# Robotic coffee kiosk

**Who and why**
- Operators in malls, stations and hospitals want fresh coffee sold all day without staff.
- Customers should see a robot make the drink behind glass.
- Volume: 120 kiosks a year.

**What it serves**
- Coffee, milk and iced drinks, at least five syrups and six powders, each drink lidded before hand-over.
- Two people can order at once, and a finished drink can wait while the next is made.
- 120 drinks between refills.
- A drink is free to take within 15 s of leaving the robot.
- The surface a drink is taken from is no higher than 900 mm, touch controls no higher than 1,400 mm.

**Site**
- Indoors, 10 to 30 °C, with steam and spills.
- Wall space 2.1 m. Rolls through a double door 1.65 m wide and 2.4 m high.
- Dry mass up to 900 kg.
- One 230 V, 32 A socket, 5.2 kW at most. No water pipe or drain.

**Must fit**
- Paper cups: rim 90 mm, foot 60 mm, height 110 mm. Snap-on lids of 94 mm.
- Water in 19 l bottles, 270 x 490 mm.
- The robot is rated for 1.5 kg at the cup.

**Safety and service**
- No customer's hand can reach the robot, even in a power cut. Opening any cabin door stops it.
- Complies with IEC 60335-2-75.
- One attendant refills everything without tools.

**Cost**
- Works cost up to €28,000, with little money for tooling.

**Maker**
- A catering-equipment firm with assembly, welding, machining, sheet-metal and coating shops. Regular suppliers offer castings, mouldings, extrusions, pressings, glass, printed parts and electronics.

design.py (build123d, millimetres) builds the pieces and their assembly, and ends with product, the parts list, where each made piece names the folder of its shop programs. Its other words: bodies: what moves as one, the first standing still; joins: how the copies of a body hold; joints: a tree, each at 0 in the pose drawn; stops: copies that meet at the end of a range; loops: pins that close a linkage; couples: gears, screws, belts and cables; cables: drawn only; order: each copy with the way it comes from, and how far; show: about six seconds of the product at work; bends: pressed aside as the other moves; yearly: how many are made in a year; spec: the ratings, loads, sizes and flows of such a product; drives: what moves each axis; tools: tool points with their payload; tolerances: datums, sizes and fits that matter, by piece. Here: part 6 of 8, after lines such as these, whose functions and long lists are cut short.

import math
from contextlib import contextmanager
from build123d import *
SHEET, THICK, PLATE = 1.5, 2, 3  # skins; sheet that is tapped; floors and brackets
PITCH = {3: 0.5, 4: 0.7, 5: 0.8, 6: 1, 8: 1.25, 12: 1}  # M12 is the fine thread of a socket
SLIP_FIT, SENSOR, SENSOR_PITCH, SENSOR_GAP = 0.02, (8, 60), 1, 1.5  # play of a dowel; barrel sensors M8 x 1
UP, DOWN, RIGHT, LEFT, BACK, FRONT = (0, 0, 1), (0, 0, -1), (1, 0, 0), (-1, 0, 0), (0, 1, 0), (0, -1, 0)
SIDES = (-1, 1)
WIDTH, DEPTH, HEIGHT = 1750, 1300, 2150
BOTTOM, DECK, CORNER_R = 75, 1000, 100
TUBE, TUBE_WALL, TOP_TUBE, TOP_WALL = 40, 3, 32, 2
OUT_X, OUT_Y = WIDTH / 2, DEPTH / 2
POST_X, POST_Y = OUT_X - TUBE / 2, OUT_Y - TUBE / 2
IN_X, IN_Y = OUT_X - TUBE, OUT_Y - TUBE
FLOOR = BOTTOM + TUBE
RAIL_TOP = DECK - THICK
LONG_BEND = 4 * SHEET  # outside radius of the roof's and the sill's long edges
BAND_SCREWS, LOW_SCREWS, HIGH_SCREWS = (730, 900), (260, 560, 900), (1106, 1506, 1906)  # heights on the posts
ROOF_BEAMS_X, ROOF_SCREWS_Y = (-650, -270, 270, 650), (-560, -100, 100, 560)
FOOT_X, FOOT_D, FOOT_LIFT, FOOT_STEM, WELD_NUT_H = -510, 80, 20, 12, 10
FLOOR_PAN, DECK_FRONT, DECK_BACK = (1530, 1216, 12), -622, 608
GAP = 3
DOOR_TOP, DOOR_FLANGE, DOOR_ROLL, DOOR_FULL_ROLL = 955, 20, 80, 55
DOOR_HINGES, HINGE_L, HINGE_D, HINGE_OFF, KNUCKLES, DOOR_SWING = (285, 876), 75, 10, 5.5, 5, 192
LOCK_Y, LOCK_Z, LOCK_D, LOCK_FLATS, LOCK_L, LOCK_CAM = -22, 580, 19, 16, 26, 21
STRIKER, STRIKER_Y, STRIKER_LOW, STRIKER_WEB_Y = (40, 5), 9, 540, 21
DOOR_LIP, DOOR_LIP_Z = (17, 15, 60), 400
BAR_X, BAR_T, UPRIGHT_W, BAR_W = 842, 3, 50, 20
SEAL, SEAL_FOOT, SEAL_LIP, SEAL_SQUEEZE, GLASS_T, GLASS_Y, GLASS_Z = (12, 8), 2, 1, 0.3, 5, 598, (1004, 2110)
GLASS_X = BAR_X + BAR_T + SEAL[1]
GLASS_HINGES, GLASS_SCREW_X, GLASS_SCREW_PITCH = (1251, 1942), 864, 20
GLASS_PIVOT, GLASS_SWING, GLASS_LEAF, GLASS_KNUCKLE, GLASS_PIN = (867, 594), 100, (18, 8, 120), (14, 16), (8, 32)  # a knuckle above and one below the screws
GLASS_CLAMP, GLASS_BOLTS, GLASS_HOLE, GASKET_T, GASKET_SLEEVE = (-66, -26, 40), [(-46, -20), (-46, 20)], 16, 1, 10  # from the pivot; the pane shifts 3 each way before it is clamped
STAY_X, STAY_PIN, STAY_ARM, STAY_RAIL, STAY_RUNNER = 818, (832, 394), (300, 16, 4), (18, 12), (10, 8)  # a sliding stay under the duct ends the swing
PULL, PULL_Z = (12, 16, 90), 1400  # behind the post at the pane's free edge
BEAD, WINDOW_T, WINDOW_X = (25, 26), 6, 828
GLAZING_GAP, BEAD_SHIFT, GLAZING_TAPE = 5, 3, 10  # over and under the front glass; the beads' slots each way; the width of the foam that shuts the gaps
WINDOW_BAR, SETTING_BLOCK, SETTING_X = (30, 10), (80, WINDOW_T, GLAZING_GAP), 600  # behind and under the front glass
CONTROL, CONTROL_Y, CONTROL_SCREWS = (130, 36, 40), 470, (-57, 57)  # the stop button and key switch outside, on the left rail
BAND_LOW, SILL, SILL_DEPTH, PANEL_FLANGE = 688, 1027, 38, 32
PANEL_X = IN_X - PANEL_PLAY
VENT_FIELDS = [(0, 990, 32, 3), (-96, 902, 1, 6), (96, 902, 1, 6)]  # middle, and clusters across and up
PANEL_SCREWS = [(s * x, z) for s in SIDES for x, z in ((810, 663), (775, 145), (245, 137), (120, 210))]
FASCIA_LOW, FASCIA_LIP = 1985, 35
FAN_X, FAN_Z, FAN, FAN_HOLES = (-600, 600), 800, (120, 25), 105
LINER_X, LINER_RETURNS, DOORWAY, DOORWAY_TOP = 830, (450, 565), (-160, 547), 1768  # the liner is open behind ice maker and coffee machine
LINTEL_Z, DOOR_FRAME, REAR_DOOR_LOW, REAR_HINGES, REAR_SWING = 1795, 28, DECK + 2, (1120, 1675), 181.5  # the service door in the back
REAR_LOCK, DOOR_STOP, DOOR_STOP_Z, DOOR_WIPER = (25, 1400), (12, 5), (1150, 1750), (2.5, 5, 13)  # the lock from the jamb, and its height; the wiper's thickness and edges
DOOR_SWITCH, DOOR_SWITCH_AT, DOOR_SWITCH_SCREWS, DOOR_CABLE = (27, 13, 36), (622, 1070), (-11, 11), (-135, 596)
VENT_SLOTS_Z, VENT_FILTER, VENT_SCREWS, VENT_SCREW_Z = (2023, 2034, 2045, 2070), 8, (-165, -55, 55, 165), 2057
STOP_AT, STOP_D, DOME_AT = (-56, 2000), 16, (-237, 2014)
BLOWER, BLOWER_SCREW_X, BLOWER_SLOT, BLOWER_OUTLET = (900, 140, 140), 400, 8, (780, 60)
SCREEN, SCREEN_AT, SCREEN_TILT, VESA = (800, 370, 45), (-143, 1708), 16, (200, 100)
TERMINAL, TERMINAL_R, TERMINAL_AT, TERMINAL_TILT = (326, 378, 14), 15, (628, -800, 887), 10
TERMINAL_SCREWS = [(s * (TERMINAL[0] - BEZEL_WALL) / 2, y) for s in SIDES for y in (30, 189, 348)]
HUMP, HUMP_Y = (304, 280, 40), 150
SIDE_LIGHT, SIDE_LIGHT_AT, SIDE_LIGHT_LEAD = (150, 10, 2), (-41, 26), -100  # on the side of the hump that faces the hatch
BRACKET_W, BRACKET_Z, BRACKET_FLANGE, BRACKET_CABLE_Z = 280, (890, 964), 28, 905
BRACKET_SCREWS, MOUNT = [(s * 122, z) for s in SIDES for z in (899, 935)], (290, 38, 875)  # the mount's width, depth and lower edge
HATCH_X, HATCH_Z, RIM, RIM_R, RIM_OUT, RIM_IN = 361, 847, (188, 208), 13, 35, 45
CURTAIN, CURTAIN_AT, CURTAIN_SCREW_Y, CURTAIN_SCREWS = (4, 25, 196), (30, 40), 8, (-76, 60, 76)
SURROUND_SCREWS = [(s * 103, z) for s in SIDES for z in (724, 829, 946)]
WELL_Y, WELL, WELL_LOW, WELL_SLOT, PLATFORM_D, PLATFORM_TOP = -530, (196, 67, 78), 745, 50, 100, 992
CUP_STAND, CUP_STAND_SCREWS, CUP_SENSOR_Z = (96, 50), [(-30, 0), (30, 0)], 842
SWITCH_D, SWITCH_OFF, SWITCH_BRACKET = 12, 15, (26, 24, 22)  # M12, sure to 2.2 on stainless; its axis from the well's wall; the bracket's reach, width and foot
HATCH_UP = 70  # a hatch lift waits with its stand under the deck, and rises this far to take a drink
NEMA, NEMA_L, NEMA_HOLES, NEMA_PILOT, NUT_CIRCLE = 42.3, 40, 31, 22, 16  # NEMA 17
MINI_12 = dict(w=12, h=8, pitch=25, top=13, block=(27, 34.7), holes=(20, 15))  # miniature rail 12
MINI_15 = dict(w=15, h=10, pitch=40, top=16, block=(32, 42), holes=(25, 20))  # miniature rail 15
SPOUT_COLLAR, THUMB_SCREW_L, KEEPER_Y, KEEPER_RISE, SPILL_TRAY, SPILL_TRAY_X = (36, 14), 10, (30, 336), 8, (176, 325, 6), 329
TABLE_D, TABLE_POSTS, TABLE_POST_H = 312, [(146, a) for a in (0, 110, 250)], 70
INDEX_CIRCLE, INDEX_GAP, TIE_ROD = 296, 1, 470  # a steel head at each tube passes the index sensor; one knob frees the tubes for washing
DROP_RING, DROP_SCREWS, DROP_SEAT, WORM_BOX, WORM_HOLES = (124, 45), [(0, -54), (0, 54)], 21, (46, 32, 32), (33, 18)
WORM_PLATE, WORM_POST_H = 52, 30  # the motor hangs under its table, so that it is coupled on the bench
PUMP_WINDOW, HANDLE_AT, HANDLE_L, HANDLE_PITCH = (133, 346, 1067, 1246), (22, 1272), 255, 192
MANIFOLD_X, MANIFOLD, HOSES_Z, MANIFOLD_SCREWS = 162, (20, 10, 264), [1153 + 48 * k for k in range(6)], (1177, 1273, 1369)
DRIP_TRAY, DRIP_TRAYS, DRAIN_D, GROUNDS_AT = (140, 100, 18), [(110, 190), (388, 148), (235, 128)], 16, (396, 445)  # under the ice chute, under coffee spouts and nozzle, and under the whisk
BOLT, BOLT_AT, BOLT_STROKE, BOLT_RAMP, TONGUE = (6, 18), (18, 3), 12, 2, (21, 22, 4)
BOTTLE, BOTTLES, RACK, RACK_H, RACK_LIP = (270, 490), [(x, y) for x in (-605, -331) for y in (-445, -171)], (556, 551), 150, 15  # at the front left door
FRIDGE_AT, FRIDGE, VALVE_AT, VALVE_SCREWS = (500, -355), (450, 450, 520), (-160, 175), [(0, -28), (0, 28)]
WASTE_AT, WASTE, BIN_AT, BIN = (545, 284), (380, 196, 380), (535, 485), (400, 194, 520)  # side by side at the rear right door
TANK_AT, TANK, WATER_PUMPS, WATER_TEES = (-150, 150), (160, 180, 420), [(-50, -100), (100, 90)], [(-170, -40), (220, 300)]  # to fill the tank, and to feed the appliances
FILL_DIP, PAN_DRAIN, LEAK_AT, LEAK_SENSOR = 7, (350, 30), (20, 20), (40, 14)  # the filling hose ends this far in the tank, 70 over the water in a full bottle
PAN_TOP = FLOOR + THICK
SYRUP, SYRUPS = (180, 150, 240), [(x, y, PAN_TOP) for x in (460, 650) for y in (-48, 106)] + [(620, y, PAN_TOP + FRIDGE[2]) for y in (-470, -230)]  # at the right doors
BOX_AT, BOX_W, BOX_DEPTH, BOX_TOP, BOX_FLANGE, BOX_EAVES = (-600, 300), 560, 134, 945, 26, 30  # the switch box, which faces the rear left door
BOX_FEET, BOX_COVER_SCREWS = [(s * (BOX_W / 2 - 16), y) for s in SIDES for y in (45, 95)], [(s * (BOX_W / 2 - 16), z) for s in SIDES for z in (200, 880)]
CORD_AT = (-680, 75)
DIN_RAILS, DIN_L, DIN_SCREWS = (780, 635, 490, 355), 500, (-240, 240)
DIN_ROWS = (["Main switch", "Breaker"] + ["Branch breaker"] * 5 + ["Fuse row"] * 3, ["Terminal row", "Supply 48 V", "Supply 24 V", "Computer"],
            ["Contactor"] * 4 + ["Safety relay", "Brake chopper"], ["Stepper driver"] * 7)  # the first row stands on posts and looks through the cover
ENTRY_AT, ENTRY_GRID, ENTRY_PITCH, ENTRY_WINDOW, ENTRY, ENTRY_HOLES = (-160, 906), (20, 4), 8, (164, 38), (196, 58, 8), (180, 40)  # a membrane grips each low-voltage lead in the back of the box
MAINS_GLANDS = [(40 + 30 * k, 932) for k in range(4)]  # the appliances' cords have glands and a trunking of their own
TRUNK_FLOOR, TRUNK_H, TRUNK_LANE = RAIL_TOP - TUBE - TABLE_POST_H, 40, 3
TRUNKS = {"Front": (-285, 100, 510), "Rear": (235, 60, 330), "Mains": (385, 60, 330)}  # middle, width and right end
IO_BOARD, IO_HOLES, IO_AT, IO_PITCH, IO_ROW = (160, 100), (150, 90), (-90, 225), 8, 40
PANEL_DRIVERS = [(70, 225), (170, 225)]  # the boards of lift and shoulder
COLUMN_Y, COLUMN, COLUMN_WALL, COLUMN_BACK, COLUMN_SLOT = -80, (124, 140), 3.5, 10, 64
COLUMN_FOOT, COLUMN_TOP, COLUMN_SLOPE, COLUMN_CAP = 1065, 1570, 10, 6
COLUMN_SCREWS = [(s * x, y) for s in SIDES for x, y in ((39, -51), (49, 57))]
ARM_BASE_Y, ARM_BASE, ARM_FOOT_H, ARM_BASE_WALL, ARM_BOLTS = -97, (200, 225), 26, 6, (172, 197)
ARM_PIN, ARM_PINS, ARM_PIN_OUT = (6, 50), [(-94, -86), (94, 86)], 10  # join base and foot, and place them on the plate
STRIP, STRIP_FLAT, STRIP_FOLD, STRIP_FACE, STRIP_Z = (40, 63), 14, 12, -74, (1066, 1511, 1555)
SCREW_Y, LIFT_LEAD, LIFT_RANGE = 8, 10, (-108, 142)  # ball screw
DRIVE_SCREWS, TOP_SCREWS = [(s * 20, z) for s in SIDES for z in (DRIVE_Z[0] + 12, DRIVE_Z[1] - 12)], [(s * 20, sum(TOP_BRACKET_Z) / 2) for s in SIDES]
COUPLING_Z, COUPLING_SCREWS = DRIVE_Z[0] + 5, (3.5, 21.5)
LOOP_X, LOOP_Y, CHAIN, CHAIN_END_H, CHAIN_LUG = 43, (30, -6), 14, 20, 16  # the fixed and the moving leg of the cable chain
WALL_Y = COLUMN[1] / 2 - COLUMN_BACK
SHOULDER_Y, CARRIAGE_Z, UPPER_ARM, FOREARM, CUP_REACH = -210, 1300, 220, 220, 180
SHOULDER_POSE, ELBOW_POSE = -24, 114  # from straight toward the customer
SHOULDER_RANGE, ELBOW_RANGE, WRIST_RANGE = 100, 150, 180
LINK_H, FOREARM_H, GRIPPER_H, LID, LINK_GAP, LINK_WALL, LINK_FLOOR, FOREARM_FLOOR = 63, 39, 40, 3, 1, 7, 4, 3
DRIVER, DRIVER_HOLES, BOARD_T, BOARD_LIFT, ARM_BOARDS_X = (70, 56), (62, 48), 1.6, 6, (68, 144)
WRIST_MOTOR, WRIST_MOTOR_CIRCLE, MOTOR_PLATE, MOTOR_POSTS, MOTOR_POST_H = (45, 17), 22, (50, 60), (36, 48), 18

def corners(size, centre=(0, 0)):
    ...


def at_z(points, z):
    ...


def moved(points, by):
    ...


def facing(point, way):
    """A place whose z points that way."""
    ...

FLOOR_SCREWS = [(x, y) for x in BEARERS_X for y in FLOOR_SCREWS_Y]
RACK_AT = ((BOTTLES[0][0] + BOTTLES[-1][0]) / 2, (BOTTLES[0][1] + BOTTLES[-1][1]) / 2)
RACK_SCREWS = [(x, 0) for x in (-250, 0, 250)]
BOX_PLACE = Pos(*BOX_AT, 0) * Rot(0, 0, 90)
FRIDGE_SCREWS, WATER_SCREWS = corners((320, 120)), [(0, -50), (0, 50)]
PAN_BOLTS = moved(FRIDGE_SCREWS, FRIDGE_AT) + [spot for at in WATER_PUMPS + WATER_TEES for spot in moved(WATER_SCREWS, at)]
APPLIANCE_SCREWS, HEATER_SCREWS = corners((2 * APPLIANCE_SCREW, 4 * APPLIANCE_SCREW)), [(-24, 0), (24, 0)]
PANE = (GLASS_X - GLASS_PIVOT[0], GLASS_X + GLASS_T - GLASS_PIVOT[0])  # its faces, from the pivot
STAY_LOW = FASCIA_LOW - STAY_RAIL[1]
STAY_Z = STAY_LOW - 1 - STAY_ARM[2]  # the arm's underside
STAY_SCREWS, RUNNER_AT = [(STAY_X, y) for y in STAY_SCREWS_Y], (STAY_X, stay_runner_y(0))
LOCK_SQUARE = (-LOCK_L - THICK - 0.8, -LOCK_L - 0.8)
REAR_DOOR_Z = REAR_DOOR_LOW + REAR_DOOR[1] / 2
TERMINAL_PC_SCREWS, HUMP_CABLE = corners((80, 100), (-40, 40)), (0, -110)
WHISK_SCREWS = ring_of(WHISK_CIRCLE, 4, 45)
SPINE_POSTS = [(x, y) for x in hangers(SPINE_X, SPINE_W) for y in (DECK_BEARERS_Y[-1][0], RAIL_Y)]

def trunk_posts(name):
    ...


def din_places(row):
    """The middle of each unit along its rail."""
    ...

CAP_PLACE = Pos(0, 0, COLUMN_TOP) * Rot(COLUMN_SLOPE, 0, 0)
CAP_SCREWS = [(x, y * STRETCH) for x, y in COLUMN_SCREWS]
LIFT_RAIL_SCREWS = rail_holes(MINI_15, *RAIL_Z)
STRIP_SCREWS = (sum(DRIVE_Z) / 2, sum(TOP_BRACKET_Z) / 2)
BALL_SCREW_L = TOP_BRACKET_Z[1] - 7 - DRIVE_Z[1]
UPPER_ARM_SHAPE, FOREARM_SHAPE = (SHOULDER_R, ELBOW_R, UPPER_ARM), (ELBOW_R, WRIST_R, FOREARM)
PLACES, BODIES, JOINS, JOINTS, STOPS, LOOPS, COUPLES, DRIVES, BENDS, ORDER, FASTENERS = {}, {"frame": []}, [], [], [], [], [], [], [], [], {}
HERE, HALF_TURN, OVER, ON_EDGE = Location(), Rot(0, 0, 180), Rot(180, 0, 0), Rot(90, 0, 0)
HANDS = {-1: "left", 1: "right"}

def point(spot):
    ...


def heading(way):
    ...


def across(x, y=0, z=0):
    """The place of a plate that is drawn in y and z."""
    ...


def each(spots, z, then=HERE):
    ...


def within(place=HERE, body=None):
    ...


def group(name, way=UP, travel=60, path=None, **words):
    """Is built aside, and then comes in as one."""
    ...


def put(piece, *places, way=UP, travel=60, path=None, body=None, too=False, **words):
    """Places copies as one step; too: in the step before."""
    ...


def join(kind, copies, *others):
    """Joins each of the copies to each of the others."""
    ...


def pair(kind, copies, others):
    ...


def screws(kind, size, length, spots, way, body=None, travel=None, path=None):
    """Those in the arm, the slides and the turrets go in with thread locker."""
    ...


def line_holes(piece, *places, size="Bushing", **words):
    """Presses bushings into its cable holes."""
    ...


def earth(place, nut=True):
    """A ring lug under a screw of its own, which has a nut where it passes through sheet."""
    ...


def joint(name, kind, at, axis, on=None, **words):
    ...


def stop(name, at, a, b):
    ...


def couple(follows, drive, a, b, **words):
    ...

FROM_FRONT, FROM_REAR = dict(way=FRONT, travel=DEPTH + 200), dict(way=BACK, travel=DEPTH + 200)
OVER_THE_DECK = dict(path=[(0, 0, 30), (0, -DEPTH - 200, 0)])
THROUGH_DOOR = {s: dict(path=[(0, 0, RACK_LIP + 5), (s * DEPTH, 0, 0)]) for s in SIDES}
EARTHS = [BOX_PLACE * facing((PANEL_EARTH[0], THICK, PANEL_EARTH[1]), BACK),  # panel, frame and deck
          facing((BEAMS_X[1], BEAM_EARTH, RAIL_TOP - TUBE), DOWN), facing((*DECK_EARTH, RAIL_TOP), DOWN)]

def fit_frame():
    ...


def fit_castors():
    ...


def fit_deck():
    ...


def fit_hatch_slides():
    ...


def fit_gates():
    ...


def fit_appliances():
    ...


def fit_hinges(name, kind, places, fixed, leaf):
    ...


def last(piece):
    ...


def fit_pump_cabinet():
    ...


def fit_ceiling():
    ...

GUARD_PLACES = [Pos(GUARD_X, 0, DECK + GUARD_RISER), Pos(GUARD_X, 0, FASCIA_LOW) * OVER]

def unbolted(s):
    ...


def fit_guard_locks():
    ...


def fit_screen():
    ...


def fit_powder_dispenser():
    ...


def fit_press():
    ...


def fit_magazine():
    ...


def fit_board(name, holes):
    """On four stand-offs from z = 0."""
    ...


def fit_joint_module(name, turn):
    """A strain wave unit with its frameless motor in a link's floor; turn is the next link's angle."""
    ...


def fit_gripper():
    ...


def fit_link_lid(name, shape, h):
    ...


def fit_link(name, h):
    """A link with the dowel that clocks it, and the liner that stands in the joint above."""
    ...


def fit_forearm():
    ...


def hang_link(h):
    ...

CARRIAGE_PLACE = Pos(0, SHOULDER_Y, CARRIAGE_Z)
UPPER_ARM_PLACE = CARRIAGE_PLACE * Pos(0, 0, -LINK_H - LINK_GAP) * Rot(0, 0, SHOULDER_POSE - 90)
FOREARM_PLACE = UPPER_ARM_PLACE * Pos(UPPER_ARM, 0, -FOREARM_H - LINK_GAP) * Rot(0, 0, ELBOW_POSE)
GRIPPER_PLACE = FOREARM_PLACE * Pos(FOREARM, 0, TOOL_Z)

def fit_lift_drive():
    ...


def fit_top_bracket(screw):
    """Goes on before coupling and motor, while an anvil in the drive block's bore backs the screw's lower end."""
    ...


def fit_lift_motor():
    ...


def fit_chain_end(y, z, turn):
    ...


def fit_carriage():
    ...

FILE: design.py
def fit_arm():
    tall, column = COLUMN_TOP - COLUMN_FOOT + 100, Pos(0, COLUMN_Y, 0)
    with group("arm", **OVER_THE_DECK):
        with within(column):
            put("Column")
            put("Lift rail", Pos(0, WALL_Y, 0), way=FRONT, travel=150)
            screws("cap", 3, 12, [(0, WALL_Y - MINI_15["h"] + 4.5, z) for z in LIFT_RAIL_SCREWS], FRONT)
        with group("lift drive", travel=tall):
            with within(column):
                screw, low_buffer = fit_lift_drive()
            with within(CARRIAGE_PLACE, "lift"), group("carriage", travel=BALL_SCREW_L):
                carriage, nut = fit_carriage()
            with within(column):
                high_buffer = fit_top_bracket(screw)
                fit_lift_motor()
        with within(column):
            screws("button", 5, 20, [(x, COLUMN[1] / 2, z) for x, z in DRIVE_SCREWS], BACK)
            screws("button", 4, 20, [(x, COLUMN[1] / 2, z) for x, z in TOP_SCREWS], BACK)
            put("Cover strip", Pos(0, STRIP_FACE, 0), travel=tall)
            screws("button", 3, 6, [(0, STRIP_FACE, z) for z in STRIP_SCREWS], FRONT)
            with within(CAP_PLACE):
                put("Column cap")
                screws("flush", 3, 10, at_z(CAP_SCREWS, COLUMN_CAP), UP)
            joint("lift", "slide", (0, SCREW_Y, CARRIAGE_Z), UP, range=list(LIFT_RANGE))
            couple("lift screw", "lift", screw, nut, ratio=-360 / LIFT_LEAD, unit=True)
            stop("lift", LIFT_RANGE[0], carriage, low_buffer)
            stop("lift", LIFT_RANGE[1], carriage, high_buffer)
        with group("arm base", DOWN, 100):
            base = put("Arm base", Pos(0, ARM_BASE_Y, DECK + ARM_FOOT_H))
            fit_chain_end(COLUMN_Y + LOOP_Y[0], COLUMN_FOOT, 90)
            pins = join("press", put("Arm pin", *each(moved(ARM_PINS, (0, ARM_BASE_Y)), DECK - ARM_PIN_OUT), way=DOWN), base)
        screws("cap", 5, 16, at_z(moved(COLUMN_SCREWS, (0, COLUMN_Y)), COLUMN_FOOT - ARM_BASE_WALL), DOWN)
        join("press", put("Arm foot", Pos(0, ARM_BASE_Y, DECK), way=DOWN), pins)
        with within(UPPER_ARM_PLACE, "shoulder"):
            with group("upper arm", DOWN, 90):
                fit_link("Upper arm", LINK_H)
                with within(Pos(UPPER_ARM, 0, 0)):
                    fit_joint_module("elbow", ELBOW_POSE)
                    joint("elbow", "hinge", (0, 0, 0), UP, range=[-ELBOW_RANGE - ELBOW_POSE, ELBOW_RANGE - ELBOW_POSE])
                for x in ARM_BOARDS_X:
                    with within(Pos(x, 0, LINK_FLOOR)):
                        fit_board("Driver board", DRIVER_HOLES)
                fit_link_lid("Upper arm lid", UPPER_ARM_SHAPE, LINK_H)
            hang_link(LINK_H)
        with within(FOREARM_PLACE, "elbow"):
            with group("forearm", DOWN, 90):
                fit_forearm()
            hang_link(FOREARM_H)
            put("Tool plug", way=DOWN)
        with within(GRIPPER_PLACE, "wrist"):
            fit_gripper()
    bolts = at_z(corners(ARM_BOLTS, (0, ARM_BASE_Y)), COLUMN_FOOT - 9)
    for s, spots in zip(SIDES, (bolts[:2], bolts[2:])):
        screws("cap", 8, 70, spots, UP, path=[(0, 0, 80), (30 * s, 0, 0), (0, 0, -50), (0, -DEPTH - 200, 0)])


def rail_base(row):
    return THICK + TABLE_POST_H * (row == 0)


def fit_switch_box():
    put("Cord gland", Pos(*CORD_AT, PAN_TOP))
    put("Gland nut", Pos(*CORD_AT, FLOOR), way=DOWN, travel=20)
    with within(BOX_PLACE):
        with group("electrical panel", path=[(0, 0, FLOOR_PAN[2] - 1), (0, -200, 0), (800, 0, 0)]):
            put("Electrical panel")
            with within(facing((ENTRY_AT[0], 0, ENTRY_AT[1]), FRONT)):
                put("Entry plate")
                screws("button", 4, 12, at_z(corners(ENTRY_HOLES), ENTRY[2]), UP, travel=40)
            put("Mains gland", *[facing((x, 0, z), FRONT) for x, z in MAINS_GLANDS], way=FRONT)
            put("Mains gland nut", *[facing((x, THICK, z), FRONT) for x, z in MAINS_GLANDS], way=BACK, travel=BOX_DEPTH)
            put("Table post", *[facing((x, THICK, DIN_RAILS[0]), BACK) for x in DIN_SCREWS], way=BACK, travel=BOX_DEPTH)
            earth(BOX_PLACE.inverse() * EARTHS[0])
            for row, z in enumerate(DIN_RAILS):
                with group(f"rail {row + 1}", BACK, BOX_DEPTH + 10):
                    rail = put("DIN rail", Pos(0, rail_base(row), z))
                    for name, x in zip(DIN_ROWS[row], din_places(row)):
                        join("clamp", put(name, Pos(x, rail_base(row), z), way=RIGHT, travel=BOX_W), rail)  # by its spring clip
                screws("button", 5, 8, [(x, rail_base(row) + 1, z) for x in DIN_SCREWS], BACK)
            for name, holes, (x, z) in [("IO board", IO_HOLES, IO_AT)] + [("Driver board", DRIVER_HOLES, spot) for spot in PANEL_DRIVERS]:
                with within(Plane((x, THICK, z), LEFT, BACK).location):
                    fit_board(name, holes)
        screws("button", 5, 8, at_z(BOX_FEET, PAN_TOP + THICK), UP)
        put("Panel cover", way=BACK, travel=400)
        screws("button", 4, 6, [(x, BOX_DEPTH + SHEET, z) for x, z in BOX_COVER_SCREWS], BACK)


def fit_trunking():
    spots = SPINE_POSTS + [spot for name in TRUNKS for spot in trunk_posts(name)]
    put("Table post", *each(spots, RAIL_TOP - TUBE, OVER), way=DOWN)
    for name, rows in (("Spine trunking", [0]), ("Wide trunking", [TRUNKS["Front"][0]]), ("Narrow trunking", [TRUNKS["Rear"][0], TRUNKS["Mains"][0]])):
        put(name, *[Pos(0, y, 0) for y in rows], path=[(0, 0, -60), (0, DEPTH, 0)])
    screws("button", 5, 8, at_z(spots, TRUNK_FLOOR - THICK), DOWN)


def fit_base():
    """What is changed or emptied on the daily round goes straight in through a side door."""
    pan = last("Floor pan")
    join("press", put("Pan plug", Pos(*PAN_DRAIN, PAN_TOP)), pan)
    join("glue", put("Leak sensor", Pos(*LEAK_AT, PAN_TOP)), pan)
    for name, spots in (("Water tee", WATER_TEES), ("Water pump", WATER_PUMPS)):
        put(name, *each(spots, PAN_TOP), path=[(0, 0, 100), (0, DEPTH, 0)])
    join("rests", put("Transfer tank", Pos(*TANK_AT, PAN_TOP), path=[(0, 0, 100), (DEPTH, 0, 0)]), pan)
    with within(Pos(*FRIDGE_AT, PAN_TOP)), group("fridge", **THROUGH_DOOR[1]):
        fridge = put("Fridge")
        put("Rinse valve", Pos(*VALVE_AT, FRIDGE[2]))
        screws("button", 4, 10, at_z(moved(VALVE_SCREWS, VALVE_AT), FRIDGE[2] + 3), UP)
    screws("button", 6, 12, at_z(PAN_BOLTS, FLOOR), DOWN)
    rack = put("Bottle rack", Pos(*RACK_AT, PAN_TOP), **THROUGH_DOOR[-1])
    screws("button", 4, 6, at_z(moved(RACK_SCREWS, RACK_AT), PAN_TOP + SHEET), UP, travel=RACK_H + 50)
    join("rests", put("Water bottle", *each(BOTTLES, PAN_TOP + SHEET), **THROUGH_DOOR[-1]), rack)
    for name, spots, under in (("Syrup can", SYRUPS[:4], pan), ("Syrup can", SYRUPS[4:], fridge), ("Waste tank", [(*WASTE_AT, PAN_TOP)], pan), ("Grounds bin", [(*BIN_AT, PAN_TOP)], pan)):
        join("rests", put(name, *[Pos(*spot) for spot in spots], **THROUGH_DOOR[1]), under)


def side_screws(y, heights, t=SHEET):
    """The shims are picked to fill the gap that the frame leaves. The front screws go in through the open sides."""
    for s in SIDES:
        put("Shim", *[facing((s * PANEL_X, y, z), (s, 0, 0)) for z in heights], way=BACK if y > 0 else FRONT, travel=40)
        screws("button", 5, 8, [(s * (PANEL_X - t), y, z) for z in heights], (-s, 0, 0), path=[(-9 * s, 0, 0), (0, 90, 0), (100 * s, 0, 0)] if y < 0 else None)


def fit_terminal(s):
    with group(HANDS[s] + " terminal", FRONT):
        bracket = put("Terminal bracket", Pos(s * TERMINAL_AT[0], -OUT_Y, 0))
        with within(Pos(s * TERMINAL_AT[0], *TERMINAL_AT[1:]) * Rot(90 - TERMINAL_TILT, 0, 0)):
            behind = -TERMINAL[2] - SHEET
            with within(Pos(0, HUMP_Y, behind - HUMP[2])):
                hump = join("weld", put("Terminal hump"), bracket)
            join("weld", put("Terminal back"), hump)
            with within(Pos(0, HUMP_Y, behind - HUMP[2])):
                line_holes(hump, Pos(*HUMP_CABLE, SHEET))
                join("glue", put("Side light", facing((-s * HUMP[0] / 2, *SIDE_LIGHT_AT), (-s, 0, 0)), way=(-s, 0, 0)), hump)
                put("Terminal computer")
                screws("button", 3, 6, at_z(TERMINAL_PC_SCREWS, 0), DOWN)
            with group(HANDS[s] + " bezel"):
                bezel = put("Bezel")
                for name in ("Touch screen", "Scanner", "Face camera"):
                    join("glue", put(name, way=DOWN), bezel)
            screws("button", 3, 6, at_z(TERMINAL_SCREWS, behind), DOWN)
    screws("button", 5, 12, [(s * TERMINAL_AT[0] + x, SHEET + PLATE - OUT_Y, z) for x, z in BRACKET_SCREWS], BACK, path=[(0, 55, 0), (0, 0, -130), (450 * s, 0, 0)])


def fit_front():
    with group("front window", FRONT):
        (w, t), pane, low, top = WINDOW_BAR, 2 * THICK - OUT_Y, SILL + GLAZING_GAP, FASCIA_LOW - GLAZING_GAP
        bars = put("Window bar", *[Plane((THICK - PANEL_X, pane + WINDOW_T + w / 2, z), UP, RIGHT).location for z in (low, top - t)])
        beads = join("weld", put("Window bead", *[Pos(s * PANEL_X, THICK - OUT_Y, HIGH_SCREWS[1]) * Rot(0, 90 - 90 * s, 0) for s in SIDES], way=FRONT), bars)
        join("glue", put("Front glass", Pos(0, pane, 0), travel=1000), beads, bars)
        y = pane + WINDOW_T + 3 + GLAZING_TAPE / 2
        pair("glue", put("Glazing tape", Pos(0, y, low) * OVER, way=DOWN) + put("Glazing tape", Pos(0, y, top)), bars)
    side_screws(-POST_Y, HIGH_SCREWS, THICK)
    with group("hatch band", FRONT, 100):
        band = put("Hatch band", Pos(0, -OUT_Y, 0))
        line_holes(band, *[facing((s * TERMINAL_AT[0], SHEET - OUT_Y, BRACKET_CABLE_Z), BACK) for s in SIDES], way=BACK)
        for s in SIDES:
            with within(Pos(s * HATCH_X, -OUT_Y, 0)):
                with group(HANDS[s] + " hatch", FRONT):
                    surround = put("Surround", ON_EDGE)
                    halves = [join("weld", put("Hatch rim", Pos(0, 0, HATCH_Z) * Rot(0, turn, 0), way=FRONT), surround) for turn in (0, 180)]
                    join("weld", *halves)
                    join("weld", put("Hatch gusset", across(0, -THICK, HATCH_Z - RIM[1] / 2), way=DOWN), surround, halves[1])
                    for j in SIDES:
                        x = RIM[0] / 2 - PLATE
                        put("Light curtain", Pos(j * x, CURTAIN_AT[0], HATCH_Z) * Rot(0, 90 - 90 * j, 0), way=BACK)
                        screws("button", 3, 6, [(j * (x - CURTAIN[0]), CURTAIN_AT[0] + CURTAIN_SCREW_Y, HATCH_Z + z) for z in CURTAIN_SCREWS], (-j, 0, 0))
                screws("button", 3, 6, [(x, -THICK, z) for x, z in SURROUND_SCREWS], FRONT)
        join("glue", put("Setting block", *each([(s * SETTING_X, LONG_BEND + SETTING_BLOCK[1] / 2 - OUT_Y) for s in SIDES], SILL)), band)
        join("glue", put("Speaker", *[Plane((x, SHEET - OUT_Y, z), LEFT, BACK).location for x, z, _, _ in VENT_FIELDS[1:]], way=BACK), band)
    side_screws(-POST_Y, BAND_SCREWS)
    for s in SIDES:
        fit_terminal(s)
    put("Light guide", Pos(0, PLATE - OUT_Y, 0) * ON_EDGE, way=FRONT)
    put("Front panel", Pos(0, -OUT_Y, 0) * ON_EDGE, way=FRONT)
    screws("button", 4, 8, [(x, -OUT_Y - SHEET, z) for x, z in PANEL_SCREWS], FRONT)


def fit_rear_and_roof():
    with within(HALF_TURN):
        with within(Pos(0, -OUT_Y, 0)), group("lower rear panel", FRONT, 100):
            put("Lower rear panel")
            put("Fan", *[facing((x, SHEET, FAN_Z), BACK) for x in FAN_X], way=BACK)
            screws("button", 4, 10, [(x, 0, z) for u in FAN_X for x, z in corners((FAN_HOLES, FAN_HOLES), (u, FAN_Z))], FRONT)
        put("Rear roof", Pos(0, -OUT_Y, HEIGHT))
    side_screws(POST_Y, LOW_SCREWS)
    put("Front roof", Pos(0, -OUT_Y, HEIGHT), way=FRONT, travel=OUT_Y + 50)
    screws("button", 4, 6, [(s * ROOF_BEAMS_X[-1], y, HEIGHT) for s in SIDES for y in ROOF_SCREWS_Y], UP)


def fit_lock(name, on, at=(OUT_X, LOCK_Y, LOCK_Z)):
    with within(facing(at, RIGHT), on):
        barrel = put("Lock barrel")
        plug = put("Lock plug", body=name, too=True)
        put("Lock barrel nut", Pos(0, 0, -SHEET), way=DOWN)
        with within(body=name):
            put("Lock tongue", way=DOWN)
            put("Tongue washer", Pos(0, 0, LOCK_SQUARE[0]), way=DOWN)
            screws("button", 4, 6, [(0, 0, LOCK_SQUARE[0] - 1)], DOWN)
        joint(name, "hinge", (0, 0, 0), UP, holds_by=plug + barrel)


def fit_doors(s, posts):
    lock, first = HANDS[s] + " lock", HANDS[s] + " lock door"
    for j, kind, name in ((1, "Plain", HANDS[s] + " plain door"), (-1, "Lock", first)):
        pivot = (OUT_X + HINGE_OFF, j * (IN_Y - GAP / 2))
        with group(name, RIGHT, path=[(0, 0, -50), (60, 0, 0)] if j < 0 else None):
            leaf = put(kind + " door", Pos(OUT_X, j * (IN_Y - GAP), 0), body=name)
            if j > 0:
                join("weld", put("Door lip", Pos(OUT_X - DOOR_FLANGE - THICK, GAP / 2 + SHEET, DOOR_LIP_Z), way=LEFT, body=name), leaf)
            fit_hinges(name, "Hinge", [Pos(*pivot, z) * Rot(90 - 90 * j, 0, 0) for z in DOOR_HINGES], posts[s, s * j], leaf)
            joint(name, "hinge", (*pivot, DOOR_HINGES[0]), (0, 0, j), range=[0, DOOR_SWING], holds_by="hand", after={lock: 90, first: 90} if j > 0 else {lock: 90})
            if j < 0:
                fit_lock(lock, name)


def fit_rear_door():
    name, lock, pivot = "rear door", "rear lock", (OUT_Y + HINGE_OFF, GAP / 2 - DOORWAY[1])
    with group(name, BACK):
        with within(facing((sum(DOORWAY) / 2, OUT_Y, REAR_DOOR_Z), FRONT), name):
            leaf = put("Rear door")
            join("glue", put("Door wiper"), leaf)
        join("glue", put("Switch magnet", Pos(DOORWAY[0] + GAP + 2 * SHEET + 1, OUT_Y - SHEET - DOOR_SWITCH[1] / 2, DOOR_SWITCH_AT[1]), way=FRONT, body=name), leaf)
        with within(Rot(0, 0, 90)):
            fit_hinges(name, "Hinge", [Pos(*pivot, z) * OVER for z in REAR_HINGES], last("Upper rear panel"), leaf)
    with within(Rot(0, 0, 90)):
        joint(name, "hinge", (*pivot, REAR_HINGES[0]), DOWN, range=[0, REAR_SWING], holds_by="hand", after={lock: 90})
        fit_lock(lock, name, (OUT_Y, -DOORWAY[0] - REAR_LOCK[0], REAR_LOCK[1]))

def fit_glass_door(s, bars):
    name, stay = HANDS[s] + " glass door", HANDS[s] + " stay"
    drawn_back = {BODIES[bolt][0]: heading((0, -k * BOLT_STROKE, 0)) for bolt, k in zip(unbolted(s), SIDES)}
    seal = join("glue", put("Window seal", Pos(BAR_X + BAR_T, 0, 0), way=RIGHT), bars)
    hinges = [Pos(*GLASS_PIVOT, z) for z in GLASS_HINGES]
    leaves = put("Glass hinge leaf", *hinges, way=RIGHT)
    screws("button", 6, 12, [(GLASS_SCREW_X, IN_Y - GLASS_LEAF[1], z + k * GLASS_SCREW_PITCH) for z in GLASS_HINGES for k in (-1, 0, 1)], FRONT)
    rail = put("Stay rail", way=RIGHT, travel=100)
    arm, bracket = put("Stay arm", body=stay, too=True), put("Stay bracket", body=name, too=True)
    screws("button", 4, 20, at_z(STAY_SCREWS, STAY_LOW), DOWN, path=[(0, 0, -50), (100, 0, 0)])
    with group(name, RIGHT, 100, aside=drawn_back):
        with within(body=name):
            glass = put("Side glass", Pos(GLASS_X, 0, 0))
            put("Glass gasket", *[place * Pos(PANE[0], 0, 0) for place in hinges], way=LEFT)
            put("Glass gasket", *[place * Pos(PANE[1], 0, 0) * Rot(0, 180, 0) for place in hinges], way=RIGHT)
            put("Glass hinge shoe", *hinges, way=RIGHT)
            put("Glass clamp", *hinges, way=LEFT)
            screws("button", 6, 16, [(GLASS_X - GASKET_T - PLATE, *spot) for z in GLASS_HINGES for spot in moved(GLASS_BOLTS, (GLASS_PIVOT[1], z))], LEFT)
            join("glue", put("Armature", *GUARD_PLACES, way=LEFT), glass)
            join("glue", put("Glass pull", Pos(GLASS_X + GLASS_T, 2 - GLASS_Y, PULL_Z), way=RIGHT), glass)
    for j in SIDES:
        pins = put("Glass hinge pin", *[place * facing((0, 0, j * GLASS_LEAF[2] / 2), (0, 0, -j)) for place in hinges], path=[(0, 0, 40 * j), (40, 0, 0)])
        pair("press", pins, leaves)
    join("glue", bracket, glass)  # is cured through the pane once this is set
    joint(name, "hinge", (*GLASS_PIVOT, GLASS_HINGES[0]), UP, range=[0, GLASS_SWING], holds_by="hand", after=unbolted(s))
    joint(stay, "hinge", (*STAY_PIN, STAY_Z), UP, on=name)
    LOOPS.append({"between": ["frame", stay], "type": "slot", "at": point((*RUNNER_AT, STAY_LOW + STAY_RUNNER[1] / 2)), "axis": heading(UP), "along": heading(BACK)})
    stop(name, GLASS_SWING, arm, rail)
    BENDS.append(seal + glass)


def fit_sides(posts, sides):
    line_holes(last("Switch rail"), facing((-IN_X, -CONTROL_Y, RAIL_TOP - TUBE / 2), RIGHT), size="Small bushing", path=[(20, 0, 0), (0, 0, -60), (-100, 0, 0)])
    with within(facing((-OUT_X, -CONTROL_Y, RAIL_TOP - TUBE / 2), LEFT)):
        put("Control station")
        put("Control knob", Pos(24, 0, CONTROL[2]), too=True)
        screws("button", 4, 8, [(x, 0, 4) for x in CONTROL_SCREWS], UP)
    for s in SIDES:
        striker, bars = sides[s]
        with within(Rot(0, 0, 90 - 90 * s)):
            join("glue", put("Door magnet", facing((OUT_X - DOOR_FLANGE - 1, STRIKER_Y + 9, 700), RIGHT), way=RIGHT), striker)
            fit_doors(s, posts)
            fit_glass_door(s, bars)


def fit_kiosk():
    posts, sides = fit_frame()
    fit_castors()
    put("Floor pan", Pos(0, 0, FLOOR), **FROM_REAR)
    screws("button", 5, 8, at_z(FLOOR_SCREWS, PAN_TOP), UP)
    fit_deck()
    fit_rear_door()
    fit_hatch_slides()
    fit_pump_cabinet()
    fit_appliances()
    fit_ceiling()
    fit_guard_locks()
    fit_powder_dispenser()
    fit_press()
    fit_magazine()
    fit_gates()
    fit_arm()
    fit_screen()
    with within(body="right lift"):
        join("rests", put("Cup", Pos(HATCH_X, WELL_Y, PLATFORM_TOP - HATCH_UP + CUP_STAND[1])), last("Cup stand"))
    fit_switch_box()
    fit_trunking()
    fit_base()
    fit_front()
    fit_rear_and_roof()
    fit_sides(posts, sides)


fit_kiosk()


# ================================================================ What is made, and what is bought
BEIGE, SAND, PEARL, ORANGE, BLACK = "#d3ccb6 paint", "#c4b690 paint", "#d6d6d0 paint", "#e0531a paint", "black paint"
STEEL, SHEET_STEEL, GALVANISED, STAINLESS, ALU = "mild steel S235", "steel DC01", "galvanised steel DX51D", "stainless steel 304", "aluminium 6061-T6"
MADE = [
    (STEEL, BEIGE, "Post, Hinge post, Sill rail, Floor bearer, Deck rail, Side rail, Deck beam, Top side rail, Top rail, Roof beam, Wall stud, Castor plate, Arm plate, "
                   "Glazing upright, Glazing bar, Striker, Striker web, Switch rail, Deck bearer, Gate bearer, Terminal mount, Window bar"),
    (STEEL, ORANGE, "Press stand"),
    (SHEET_STEEL, BEIGE, "Skirt, Lock door, Plain door, Hatch band, Lower rear panel, Upper rear panel, Front roof, Rear roof, Window bead, Surround, Hatch rim, Hatch gusset, Shutter"),
    (SHEET_STEEL, SAND, "Front panel"),
    (SHEET_STEEL, PEARL, "Terminal back, Terminal hump, Terminal bracket"),
    (SHEET_STEEL, ORANGE, "Rear liner, Rear door, Ceiling, Left duct, Right duct, Duct end, Hood, Hood front, Hood back, Screen bracket, "
                          "Press floor, Press cover, Press front, Press back, Lobe, Lobe top, Powder floor, Powder hood, Powder steps, Powder back, Powder border, Powder panel, "
                          "Lower shelf, Upper shelf, Pedestal, Pedestal corner, Pedestal floor, Magazine band, Magazine floor, Pump floor, Pump case, Pump case end, Bulkhead, Jamb, Pump door, "
                          "Ice case, Ice front, Tower, Tower side"),
    (SHEET_STEEL, BLACK, "Vent grille"),
    (GALVANISED, "zinc steel", "Floor pan, Bottle rack, Electrical panel, Panel cover"),
    (STAINLESS, "stainless steel", "Deck, Well wall, Platform, Long channel, Short channel, Head arm, Stack table, Long spout, Short spout, Nozzle post, Retainer, Motor plate, Guide plate, Spindle"),
    ("acrylic", "white plastic", "Light guide"),
    ("acrylic", "#4a3a34 plastic", "Pump window"),
    ("acrylic", "clear", "Cup tube, Turret disc"),
    ("acrylic", "#e0531a plastic", "Tube collar, Turret cap"),
    ("acetal (POM)", "white plastic", "Nozzle"),
    (ALU, PEARL, "Bezel"),
    (ALU, ORANGE, "Press head"),
    ("aluminium 5052-H32", ORANGE, "Cover strip"),
    (ALU, "black anodised aluminium", "Spindle case"),
    ("aluminium 6063-T6", "aluminium", "Column"),
    (ALU, "aluminium", "Sled, Cup fork, Pusher, Manifold, Arm foot, Arm base, Column cap, Drive block, Top bracket, Back plate, Carriage, Carriage lid, Upper arm, Upper arm lid, "
                       "Forearm, Forearm lid, Motor housing, Rotor hub, Gripper body, Gripper lid, Jaw guide, Finger"),
    ("brass C360", "brass", "Pinion, Rack"),
    ("FR4", "green plastic", "Driver board, IO board"),
    (SHEET_STEEL, BEIGE, "Door lip"),
    (SHEET_STEEL, ORANGE, "Refill cover"),
    (STAINLESS, "stainless steel", "Well floor, Gate wall, Gate channel, Left gate, Right gate"),
    ("acetal (POM)", "black plastic", "Cup rest, Cup stand, Left guide, Right guide"),
    (ALU, "aluminium", "Lock riser, Liner flange, Layshaft case"),
    (SHEET_STEEL, BEIGE, "Door jamb, Door lintel"),
    (SHEET_STEEL, ORANGE, "Tower cover, Spout wall, Canister keeper"),
    (STAINLESS, "stainless steel", "Switch bracket, Worm plate, Whisk post, Water spout, Syrup tube A, Syrup tube B, Syrup tube C, Syrup tube D, Syrup tube E, Syrup tube F"),
    (STEEL, BEIGE, "Door stop"),
    (STEEL, ORANGE, "Hood rail"),
    ("acrylic", "clear", "Lid tube"),
]


def threads(spots, way, size, depth, male=False, pitch=None):
    """Threads that start on a face that looks that way; a male one stands out of it."""
    return [{"male": male, "d": size, "pitch": pitch or PITCH[size], "from": list(spot), "to": [a + (depth if male else -depth) * b for a, b in zip(spot, way)]} for spot in spots]


def stud(z, way, size, length, pitch=None):
    return threads([(0, 0, z)], way, size, length, True, pitch)


def socket(z, way, size, depth, pitch=None):
    return threads([(0, 0, z)], way, size, depth, False, pitch)


def bought(what, finish, material, grams=None, tapped=None, **words):
    return {"bought": what, "finish": finish, "material": material, **({"grams": grams} if grams else {}), **({"threads": tapped} if tapped else {}), **words}


def block_threads(rail):
    return threads([(x, -rail["top"], z) for x, z in corners(rail["holes"])], FRONT, 3, 4)


def feet_threads(spots):
    return threads(at_z(spots, 0), DOWN, 6, 12)


CASTOR, FLOOR_LOCK = "swivel castor 75 with brake, top plate 84 x 104, 350 kg", "levelling foot M12, pad 80"
BIG_HINGE, SMALL_HINGE, GLASS_HINGE = "weld-on butt hinge 75 with loose pin", "weld-on butt hinge 30 with loose pin", "bolt-through glass door hinge 120, 45 kg a pair"
CAM_LOCK, STEPPER = "cam lock 19 x 26 with key detent", "stepper motor NEMA 17, 24 V 1.7 A, with lead screw T8 x 8 and nut"
FINE_STEPPER = "stepper motor NEMA 17, 24 V 1.7 A, with self-locking lead screw T8 x 2 and nut"
REDUCER, FRAMELESS = "hollow strain wave reducer 14-50 with crossed roller bearing for a tilting moment of at least 23 N m", "frameless servo motor 50 x 8, 48 V 100 W"
BALL_SCREW, SERVO_MOTOR = "ball screw 12 x 10 with flanged nut", "servo motor 40, 48 V 100 W, with batteryless multi-turn absolute encoder (RS-485) and brake 24 V"
PANCAKE = "flat servo motor 45, 48 V 50 W, with batteryless multi-turn absolute encoder (RS-485)"
GRIP_DRIVE, WORM_DRIVE = "planetary gear motor 25, 48 V 4 W, with encoder and CAN driver", "worm gear motor 24 V 12 W, 5 rpm, with Hall encoder"
COFFEE_UNIT = "bean-to-cup coffee machine 230 V 2700 W with milk pump, frother, automatic milk rinse, brewer door at the back, thermostat and thermal fuse"
GUARD_LOCK = "motor-driven guard lock 24 V 6 W, holds 1000 N, opens under 200 N, with coded safety contacts and auxiliary release"
STAY = "sliding door stay, arm 300, with rail and bracket for glass"
WHISK_UNIT = "drink mixer motor 24 V 15 W, 3000 rpm, with RS-485 driver, spindle and agitator 24"
CONTROL_UNIT, LAY_UNIT = "control station 24 V 3 A with emergency stop (two break contacts) and key switch", "double row ball bearing 30/6 2RS"
MENU, RAIL_12 = "stretched display 34 inch, 24 V 45 W", "miniature profile rail 12 with block"
RAIL_15, STOP_BUTTON, GLAND = "miniature profile rail 15", "emergency stop button 16 mm, two break contacts 24 V 3 A", "cable gland M25"
DARK, GREY, WHITE, BRIGHT, ZINC, RUBBER = "black plastic", "grey plastic", "white plastic", "steel", "zinc steel", "black rubber"
BARREL = stud(0, UP, SENSOR[0], SENSOR[1] - 8, SENSOR_PITCH)
BOUGHT = {
    "Floor nut": bought("square weld nut M6", ORANGE, STEEL, None, socket(0, UP, 6, 5)), "Bushing": bought("open cable bushing for a hole of 24", DARK, "PA6"),
    "Duct nut": bought("square weld nut M4", ORANGE, STEEL, None, socket(0, UP, 4, 3.5)), "Small bushing": bought("open cable bushing for a hole of 8", DARK, "PA6"),
    "Weld nut": bought("square weld nut M12", BEIGE, STEEL, None, socket(0, UP, FOOT_STEM, WELD_NUT_H, 1.75)),
    "Castor flange": bought(CASTOR, "blackened steel", STEEL), "Castor fork": bought(CASTOR, "blackened steel", STEEL), "Castor wheel": bought(CASTOR, "#8a2018 plastic", "PA6"),
    "Floor lock": bought(FLOOR_LOCK, "chrome", STEEL, 420, stud(42, UP, FOOT_STEM, 43, 1.75)), "Floor lock pad": bought(FLOOR_LOCK, "#d8601c plastic", "PA6"),
    "Hinge pin half": bought(BIG_HINGE, BRIGHT, STEEL), "Hinge eye half": bought(BIG_HINGE, BRIGHT, STEEL),
    "Small hinge pin half": bought(SMALL_HINGE, BRIGHT, STEEL), "Small hinge eye half": bought(SMALL_HINGE, BRIGHT, STEEL),
    "Glass hinge leaf": bought("post leaf of a " + GLASS_HINGE, BEIGE, STAINLESS), "Glass clamp": bought("clamping plate of a " + GLASS_HINGE, BEIGE, STAINLESS),
    "Glass hinge shoe": bought("door leaf of a " + GLASS_HINGE, BEIGE, STAINLESS, None, threads([(PANE[1] + GASKET_T, y, z) for y, z in GLASS_BOLTS], LEFT, 6, 6)),
    "Glass gasket": bought("sleeved pad of a " + GLASS_HINGE, WHITE, "PA6"), "Glass hinge pin": {"bought": "ISO2338 8x32"},
    "Stay rail": bought(STAY, ORANGE, ALU), "Stay arm": bought(STAY, ORANGE, STEEL), "Stay bracket": bought(STAY, ORANGE, STEEL),
    "Glass pull": bought("bonded finger pull 90 for glass doors", BEIGE, ALU), "Glazing tape": bought("self-adhesive expanding foam tape 10 wide, for gaps of 2 to 9", "grey rubber", "foam"),
    "Release pull": bought("auxiliary release knob for guard locks, with two Bowden cables", "red plastic", "PA6", 120),
    "Lock barrel": bought(CAM_LOCK, "blackened steel", "zinc", None, stud(0, DOWN, LOCK_D, LOCK_L, 1)),
    "Lock plug": bought(CAM_LOCK, "blackened steel", "zinc", None, socket(LOCK_SQUARE[0], DOWN, 4, 8)),
    "Lock barrel nut": bought("panel nut M19 x 1", ZINC, STEEL, None, socket(0, UP, LOCK_D, 3, 1)),
    "Lock tongue": bought("cam lock tongue 21", ZINC, STEEL), "Tongue washer": bought("large washer M4", ZINC, STEEL),
    "Door magnet": bought("pot magnet 20 x 19.5", ZINC, STEEL), "Window seal": bought("self-adhesive soft lip seal 12 x 8.3, 5 N a metre", RUBBER, "rubber EPDM"),
    "Side glass": bought("toughened glass 5, cut to size, notched and drilled", "clear", "glass"), "Front glass": bought("toughened glass 6, cut to size", "clear", "glass"),
    "Guard lock": bought(GUARD_LOCK, "aluminium", ALU, 190), "Guard bolt": bought(GUARD_LOCK, BRIGHT, STAINLESS), "Armature": bought("coded actuator plate 50 x 18 x 6 with hook tongue", ZINC, STEEL),
    "Control station": bought(CONTROL_UNIT, "yellow plastic", "PC", 160), "Control knob": bought(CONTROL_UNIT, "red plastic", "PC"),
    "Shim": bought("shim washer 5.3 x 15, from a set of 0.2 to 2", "stainless steel", STAINLESS), "Setting block": bought("self-adhesive glazing packer 80 x 6 x 5, from a set of 2 to 8", DARK, "PVC"),
    "Deck seal": bought("self-adhesive cove strip 6 x 8", "#e0531a plastic", "PVC"), "Shutter edge": bought("edge trim 5 x 9 for 2 mm sheet", RUBBER, "rubber EPDM"),
    "Door wiper": bought("self-adhesive wiper strip 8 x 2.5", RUBBER, "rubber EPDM"),
    "Door switch": bought("coded magnetic safety switch 36 x 27 x 13, range 10, 24 V, two contacts", "red plastic", "PA6", 30),
    "Switch magnet": bought("coded magnet 36 x 27 x 13 for a safety switch", "red plastic", "PA6", 25),
    "Drip tray": bought("drip tray 140 x 100 x 18 with grid and drain M16", "stainless steel", STAINLESS, None, stud(0, DOWN, DRAIN_D, 25, 1.5)),
    "Drain nut": bought("back nut M16 x 1.5", "stainless steel", STAINLESS, None, socket(0, UP, DRAIN_D, 5, 1.5)),
    "Drain nipple": bought("flanged hose nipple M8", "stainless steel", STAINLESS, None, stud(0, DOWN, 8, 22)), "Ice collar": bought("self-adhesive foam strip 15 x 35", "grey rubber", "foam"),
    "Hatch switch": bought("flush inductive safety sensor M12 x 1, range 4, 24 V, two outputs", "chrome", STAINLESS, 35, stud(0, UP, SWITCH_D, SENSOR[1] - 8, SENSOR_PITCH)),
    "Switch nut": bought("lock nut M12 x 1", "stainless steel", STAINLESS, None, socket(0, UP, SWITCH_D, 4, SENSOR_PITCH)),
    "Cup sensor": bought("diffuse photoelectric sensor M8 x 1, 24 V", "chrome", STAINLESS, 20, BARREL), "Index sensor": bought("flush inductive sensor M8 x 1, range 3, 24 V", "chrome", STAINLESS, 20, BARREL),
    "Sensor nut": bought("lock nut M8 x 1", "stainless steel", STAINLESS, None, socket(0, UP, SENSOR[0], 4, SENSOR_PITCH)),
    "Tie rod": bought("threaded rod M6 x 470 with knurled knob", "stainless steel", STAINLESS, None, stud(0, DOWN, 6, TIE_ROD)),
    "Door catch": bought("self-adhesive magnetic catch 45 x 14 x 12, 30 N", WHITE, "ABS", 15), "Earth lug": bought("crimp ring lug M5, 4 mm2", ZINC, "brass C360"),
    "Earth nut": {"bought": "ISO4032 M5"}, "Small circlip": bought("shaft circlip DIN 471 8 x 0.8", "blackened steel", "spring steel", flexible=True),
    "Thumb screw": bought("flat knurled thumb screw DIN 653 M6 x 10", "stainless steel", STAINLESS, None, stud(0, DOWN, 6, 10)),
    "Fan": bought("fan 120 x 25, 24 V 5 W", DARK, "ABS", 160, threads(at_z(corners((FAN_HOLES, FAN_HOLES)), 0), DOWN, 4, 10)),
    "Filter mesh": bought("washable filter screen with a magnet frame, cut to size", "#6a4630 paint", ALU, 600),
    "Vent filter": bought("framed dust filter 428 x 62 x 8", DARK, ALU, 70, threads([(y, VENT_SCREW_Z, 0) for y in VENT_SCREWS], DOWN, 3, VENT_FILTER)),
    "Blower": bought("cross-flow blower 900, 24 V 40 W", GREY, ALU, 3200, threads([(s * BLOWER_SCREW_X, 0, 0) for s in SIDES], BACK, 6, 12)),
    "Stop button": bought(STOP_BUTTON, "red plastic", "ABS", 25, stud(0, DOWN, STOP_D, 12, 1)),
    "Stop button nut": bought("panel nut M16 x 1", DARK, "PA6", None, socket(0, UP, STOP_D, 4, 1)),
    "Dome camera": bought("dome camera 24 V 3 W", WHITE, "ABS", 90, stud(0, UP, 3, 5)),
    "Screen case": bought(MENU, DARK, "ABS", 5200, threads(at_z(corners(VESA, (0, SCREEN[1] / 2)), -SCREEN[2]), DOWN, 4, 10)),
    "Screen panel": bought(MENU, "#8a9a96 plastic", "glass", 1400),
    "Touch screen": bought("touch display 15.6 inch, 24 V 10 W", "#5c706c plastic", "glass", 950),
    "Scanner": bought("code scanner module 5 V", "#b8c4c8 plastic", "ABS", 60), "Face camera": bought("depth camera module 5 V", DARK, "ABS", 20),
    "Terminal computer": bought("panel computer 24 V 15 W", DARK, ALU, 300, threads(at_z(TERMINAL_PC_SCREWS, SHEET), DOWN, 3, 7)),
    "Side light": bought("self-adhesive LED bar 150 x 10, 5 V 1 W", WHITE, "PC", 6),
    "Conduit clip": bought("self-adhesive clip for conduit 20", DARK, "PA6"), "Lead holder": bought("self-adhesive stand-off cable holder 14 x 36", WHITE, "PA6"),
    "Light curtain": bought("slim safety light curtain 196, type 4, 14 mm resolution, 24 V", DARK, "ABS", 40), "Speaker": bought("boxed loudspeaker 8 ohm 5 W", DARK, "ABS", 140),
    "Long rail": bought(RAIL_12, BRIGHT, "bearing steel 100Cr6"), "Short rail": bought(RAIL_12, BRIGHT, "bearing steel 100Cr6"),
    "Gate rail": bought(RAIL_12, BRIGHT, "bearing steel 100Cr6"), "Gate lead screw": bought(FINE_STEPPER, BRIGHT, STAINLESS),
    "Fine stepper": bought(FINE_STEPPER, "blackened steel", STEEL, 280, threads(at_z(corners((NEMA_HOLES, NEMA_HOLES)), 0), UP, 3, 4.5)),
    "Shutter lead screw": bought(FINE_STEPPER, BRIGHT, STAINLESS), "Fine lead nut": bought(FINE_STEPPER, "brass", "brass C360"),
    "Slide block": bought(RAIL_12, BRIGHT, "bearing steel 100Cr6", 45, block_threads(MINI_12)),
    "Stepper": bought(STEPPER, "blackened steel", STEEL, 280, threads(at_z(corners((NEMA_HOLES, NEMA_HOLES)), 0), UP, 3, 4.5)),
    "Long lead screw": bought(STEPPER, BRIGHT, STAINLESS), "Short lead screw": bought(STEPPER, BRIGHT, STAINLESS), "Lead nut": bought(STEPPER, "brass", "brass C360"),
    "Stop pad": bought("self-adhesive rubber bumper 20 x 8 x 8", RUBBER, "rubber NR"),
    "Station spacer": bought("weld-on spacer sleeve 18 x 6.6 x 20", BRIGHT, STEEL), "Fork spacer": bought("spacer sleeve 12 x 5.5 x 12", "stainless steel", STAINLESS),
    "Head spacer": bought("spacer sleeve 10 x 5.5 x 20", "stainless steel", STAINLESS), "Pusher pad": bought("food-grade rubber strip 8 x 14", "grey rubber", "rubber EPDM"),
    "Small canister": bought("powder canister 1 l with auger and gear motor 24 V 10 W", WHITE, "PP", 550),
    "Large canister": bought("powder canister 4 l with auger and gear motor 24 V 10 W", WHITE, "PP", 900),
    "Spout collar": bought("weld-on set collar DIN 705 A 22, tapped M6", ORANGE, STEEL, None, threads([(SPOUT_COLLAR[1] / 2, 0, SPOUT_COLLAR[0] / 2)], UP, 6, 7)),
    "Plug ring": {"bought": "ORING 15x1.5"}, "Spill tray": bought("flat tray GN 1/3", "stainless steel", STAINLESS),
    "Drop ring": bought("dispenser ring for cups 90, with gear motor 24 V 6 W and drop sensor", DARK, "acetal (POM)", 380),
    "Lid ring": bought("dispenser ring for lids 94, with gear motor 24 V 6 W and drop sensor", DARK, "acetal (POM)", 370),
    "Worm post": bought("hexagon standoff M4 x 30, male", "stainless steel", STAINLESS, None, stud(0, DOWN, 4, 10) + socket(WORM_POST_H, UP, 4, 10)),
    "Turret motor": bought(WORM_DRIVE, ZINC, "zinc", 330, threads(at_z(corners(WORM_HOLES), 0), UP, 4, 8)), "Turret motor shaft": bought(WORM_DRIVE, BRIGHT, "steel C45"),
    "Table post": bought("hexagon standoff M5 x 70, male", "stainless steel", STAINLESS, None, stud(0, DOWN, 5, PLATE + 1) + socket(TABLE_POST_H, UP, 5, 10)),
    "Cup": bought("paper cup 90", "#e8e0d4 plastic", "card", 12, prop=True), "Last cups": bought("four paper cups 90", "#e8e0d4 plastic", "card", 48, prop=True),
    "Cup stack": bought("stack of 38 paper cups 90", "#e8e0d4 plastic", "card", 456, prop=True),
    "Last lids": bought("four snap-on lids 94 for cups of 90", WHITE, "PP", 12, prop=True), "Lid stack": bought("stack of 60 snap-on lids 94", "#e8e0d4 plastic", "PP", 180, prop=True),
    "Pump": bought("peristaltic pump 24 V 6 W", WHITE, "ABS", 110),
    "Tube fitting": bought("compression fitting for tube 5, thread M8, with hose tail and ear clip", "stainless steel", "stainless steel 316", None, stud(0, DOWN, 8, MANIFOLD[1])),
    "Whisk motor": bought(WHISK_UNIT, DARK, STEEL, 220, threads(at_z(WHISK_SCREWS, 0), DOWN, 3, 6)), "Whisk": bought(WHISK_UNIT, "stainless steel", STAINLESS),
    "Handle": bought("bar handle 255, holes 192", "stainless steel", STAINLESS, 120, threads([(0, s * HANDLE_PITCH / 2, 0) for s in SIDES], DOWN, 4, 10)),
    "Heater": bought("water boiler 1 l, 230 V 1500 W, doses 20 ml/s, with outlet valve, relief valve, thermostat and thermal fuse", "stainless steel", STAINLESS, 3000, feet_threads(HEATER_SCREWS)),
    "Ice maker": bought("ice maker with dispenser, 230 V 350 W, air in at the side and out on top, bin door at the back", "stainless steel", STAINLESS, 29000, feet_threads(APPLIANCE_SCREWS)),
    "Coffee machine": bought(COFFEE_UNIT, DARK, "ABS", 24000, feet_threads(APPLIANCE_SCREWS)),
    "Fridge": bought("milk fridge 45 l, 230 V 70 W", DARK, "ABS", 17000, feet_threads(FRIDGE_SCREWS) + threads(at_z(moved(VALVE_SCREWS, VALVE_AT), FRIDGE[2]), UP, 4, 10)),
    "Rinse valve": bought("3/2-way solenoid valve for milk, 24 V 6 W", WHITE, "PPSU", 140), "Water tee": bought("push-fit distributor 8 mm, one to four, with blanking plug", WHITE, "acetal (POM)", 70, feet_threads(WATER_SCREWS)),
    "Water pump": bought("self-priming diaphragm pump 24 V 60 W with pressure switch, 3 bar", DARK, "PA6", 900, feet_threads(WATER_SCREWS)),
    "Water bottle": bought("water bottle 19 l", "#9cc4e4 plastic", "PC", prop=True), "Syrup can": bought("jerry can 5 l", WHITE, "HDPE", prop=True),
    "Waste tank": bought("tank 25 l with float switch", WHITE, "HDPE"), "Transfer tank": bought("vented tank 10 l with float switch", WHITE, "HDPE"), "Grounds bin": bought("bin 38 l", GREY, "PP"),
    "Cord gland": bought(GLAND, DARK, "PA6", None, stud(0, DOWN, 25, 10, 1.5)), "Gland nut": bought("lock nut M25 x 1.5", DARK, "PA6", None, socket(0, UP, 25, 5, 1.5)),
    "Mains gland": bought("cable gland M16 with strain relief", DARK, "PA6", None, stud(0, DOWN, 16, 8, 1.5)), "Mains gland nut": bought("lock nut M16 x 1.5", DARK, "PA6", None, socket(0, UP, 16, 5, 1.5)),
    "Entry plate": bought("cable entry plate with 80 strain-relieving membranes", GREY, "PA6"), "Spine trunking": bought("wiring duct 100 x 40, with side openings", GREY, "PVC"),
    "Wide trunking": bought("wiring duct 100 x 40, cut to length", GREY, "PVC"), "Narrow trunking": bought("wiring duct 60 x 40, cut to length", GREY, "PVC"),
    "Pan plug": bought("drain plug for a hole of 24", RUBBER, "rubber EPDM"), "Leak sensor": bought("self-adhesive water leak sensor 24 V, break contact", WHITE, "ABS", 25),
    "DIN rail": bought("top-hat rail 35 x 7.5", ZINC, STEEL), "Terminal row": bought("terminal block 4 mm2, 230 V 32 A, with rail clip", GREY, "PA6", 180),
    "Breaker": bought("residual current breaker with overload trip, 230 V 32 A 30 mA, with rail clip", WHITE, "PA6", 220), "Contactor": bought("contactor 25 A, coil 24 V, with mirror contact and rail clip", GREY, "PA6", 360),
    "Branch breaker": bought("circuit breaker 230 V 16 A, with rail clip", WHITE, "PA6", 110), "Fuse row": bought("fuse holder block, seven ways from one feed, 1 to 12 A, with rail clip", GREY, "PA6", 160),
    "Safety relay": bought("configurable safety relay 24 V, 32 inputs and 8 safe outputs with off-delay, with rail clip", "yellow plastic", "PA6", 650),
    "Main switch": bought("lockable main switch, two poles, 230 V 40 A, with rail clip", "red plastic", "PA6", 160),
    "Brake chopper": bought("shunt regulator for 48 V, clamps at 54 V, with 50 W resistor and rail clip", "aluminium", ALU, 400),
    "Supply 48 V": bought("power supply 48 V 10 A, with rail clip", "aluminium", ALU, 1500), "Supply 24 V": bought("power supply 24 V 20 A, with rail clip", "aluminium", ALU, 1200),
    "Computer": bought("fanless computer 24 V 30 W with CAN, RS-485 and rail clip", DARK, ALU, 900), "Stepper driver": bought("stepper driver 24 V 2.8 A with safe torque off, stall detection, RS-485 and rail clip", DARK, ALU, 190),
    "Board standoff": bought("hexagon standoff M3 x 6, male", "brass", "brass C360", None, stud(0, DOWN, 3, 3) + socket(BOARD_LIFT, UP, 3, 5.2)),
    "Motor standoff": bought("hexagon standoff M3 x 18, male", "brass", "brass C360", None, stud(0, DOWN, 3, 3) + socket(MOTOR_POST_H, UP, 3, 5.2)),
    "Lift rail": bought(RAIL_15, BRIGHT, "bearing steel 100Cr6"), "Lift block": bought("guide block for miniature rail 15", BRIGHT, "bearing steel 100Cr6", 70, block_threads(MINI_15)),
    "Ball screw": bought(BALL_SCREW, BRIGHT, "hardened shaft steel", None, stud(-16, DOWN, 10, 10, 1)), "Ball nut": bought(BALL_SCREW, BRIGHT, "bearing steel 100Cr6"),
    "Lock nut": bought("hexagon lock nut M10 x 1", "blackened steel", "steel C45", None, socket(0, UP, 10, 7, 1)),
    "Coupling": bought("beam coupling 19 x 25, bores 8", "aluminium", "aluminium 7075-T6", None, threads([(9.5, 0, z) for z in COUPLING_SCREWS], RIGHT, 4, 5.5)),
    "Lift motor": bought(SERVO_MOTOR, "blackened steel", ALU, 620), "Lift motor shaft": bought(SERVO_MOTOR, BRIGHT, "steel C45"),
    "Buffer": bought("rubber buffer 15 x 20, stud M4", RUBBER, "rubber NR", None, stud(0, DOWN, 4, 8)),
    "Lift buffer": bought("rubber buffer 20 x 25, stud M4", RUBBER, "rubber NR", None, stud(0, DOWN, 4, 8)), "Chain end": bought("end link of cable chain 14 x 14, radius 18", DARK, "PA6"),
    "Arm pin": {"bought": "ISO2338 6x50"}, "Output pin": {"bought": "ISO2338 3x8"}, "Tool pin": {"bought": "ISO2338 5x12"}, "Centring sleeve": bought("centring sleeve 20 h6 x 8", BRIGHT, STAINLESS),
    "Thrust bearing outer": bought("matched angular contact bearings 7000 DB", BRIGHT, "bearing steel 100Cr6", 26),
    "Thrust bearing inner": bought("matched angular contact bearings 7000 DB", BRIGHT, "bearing steel 100Cr6"),
    "Top bearing outer": {"bought": "BEARING 608"}, "Top bearing inner": {"bought": "BEARING 608"},
    "Spindle bearing outer": {"bought": "BEARING 6804"}, "Spindle bearing inner": {"bought": "BEARING 6804"},
    "Circlip": bought("shaft circlip DIN 471 20 x 1.2", "blackened steel", "spring steel", flexible=True),
    "Reducer housing": bought(REDUCER, BRIGHT, "alloy steel 42CrMo4", 483),
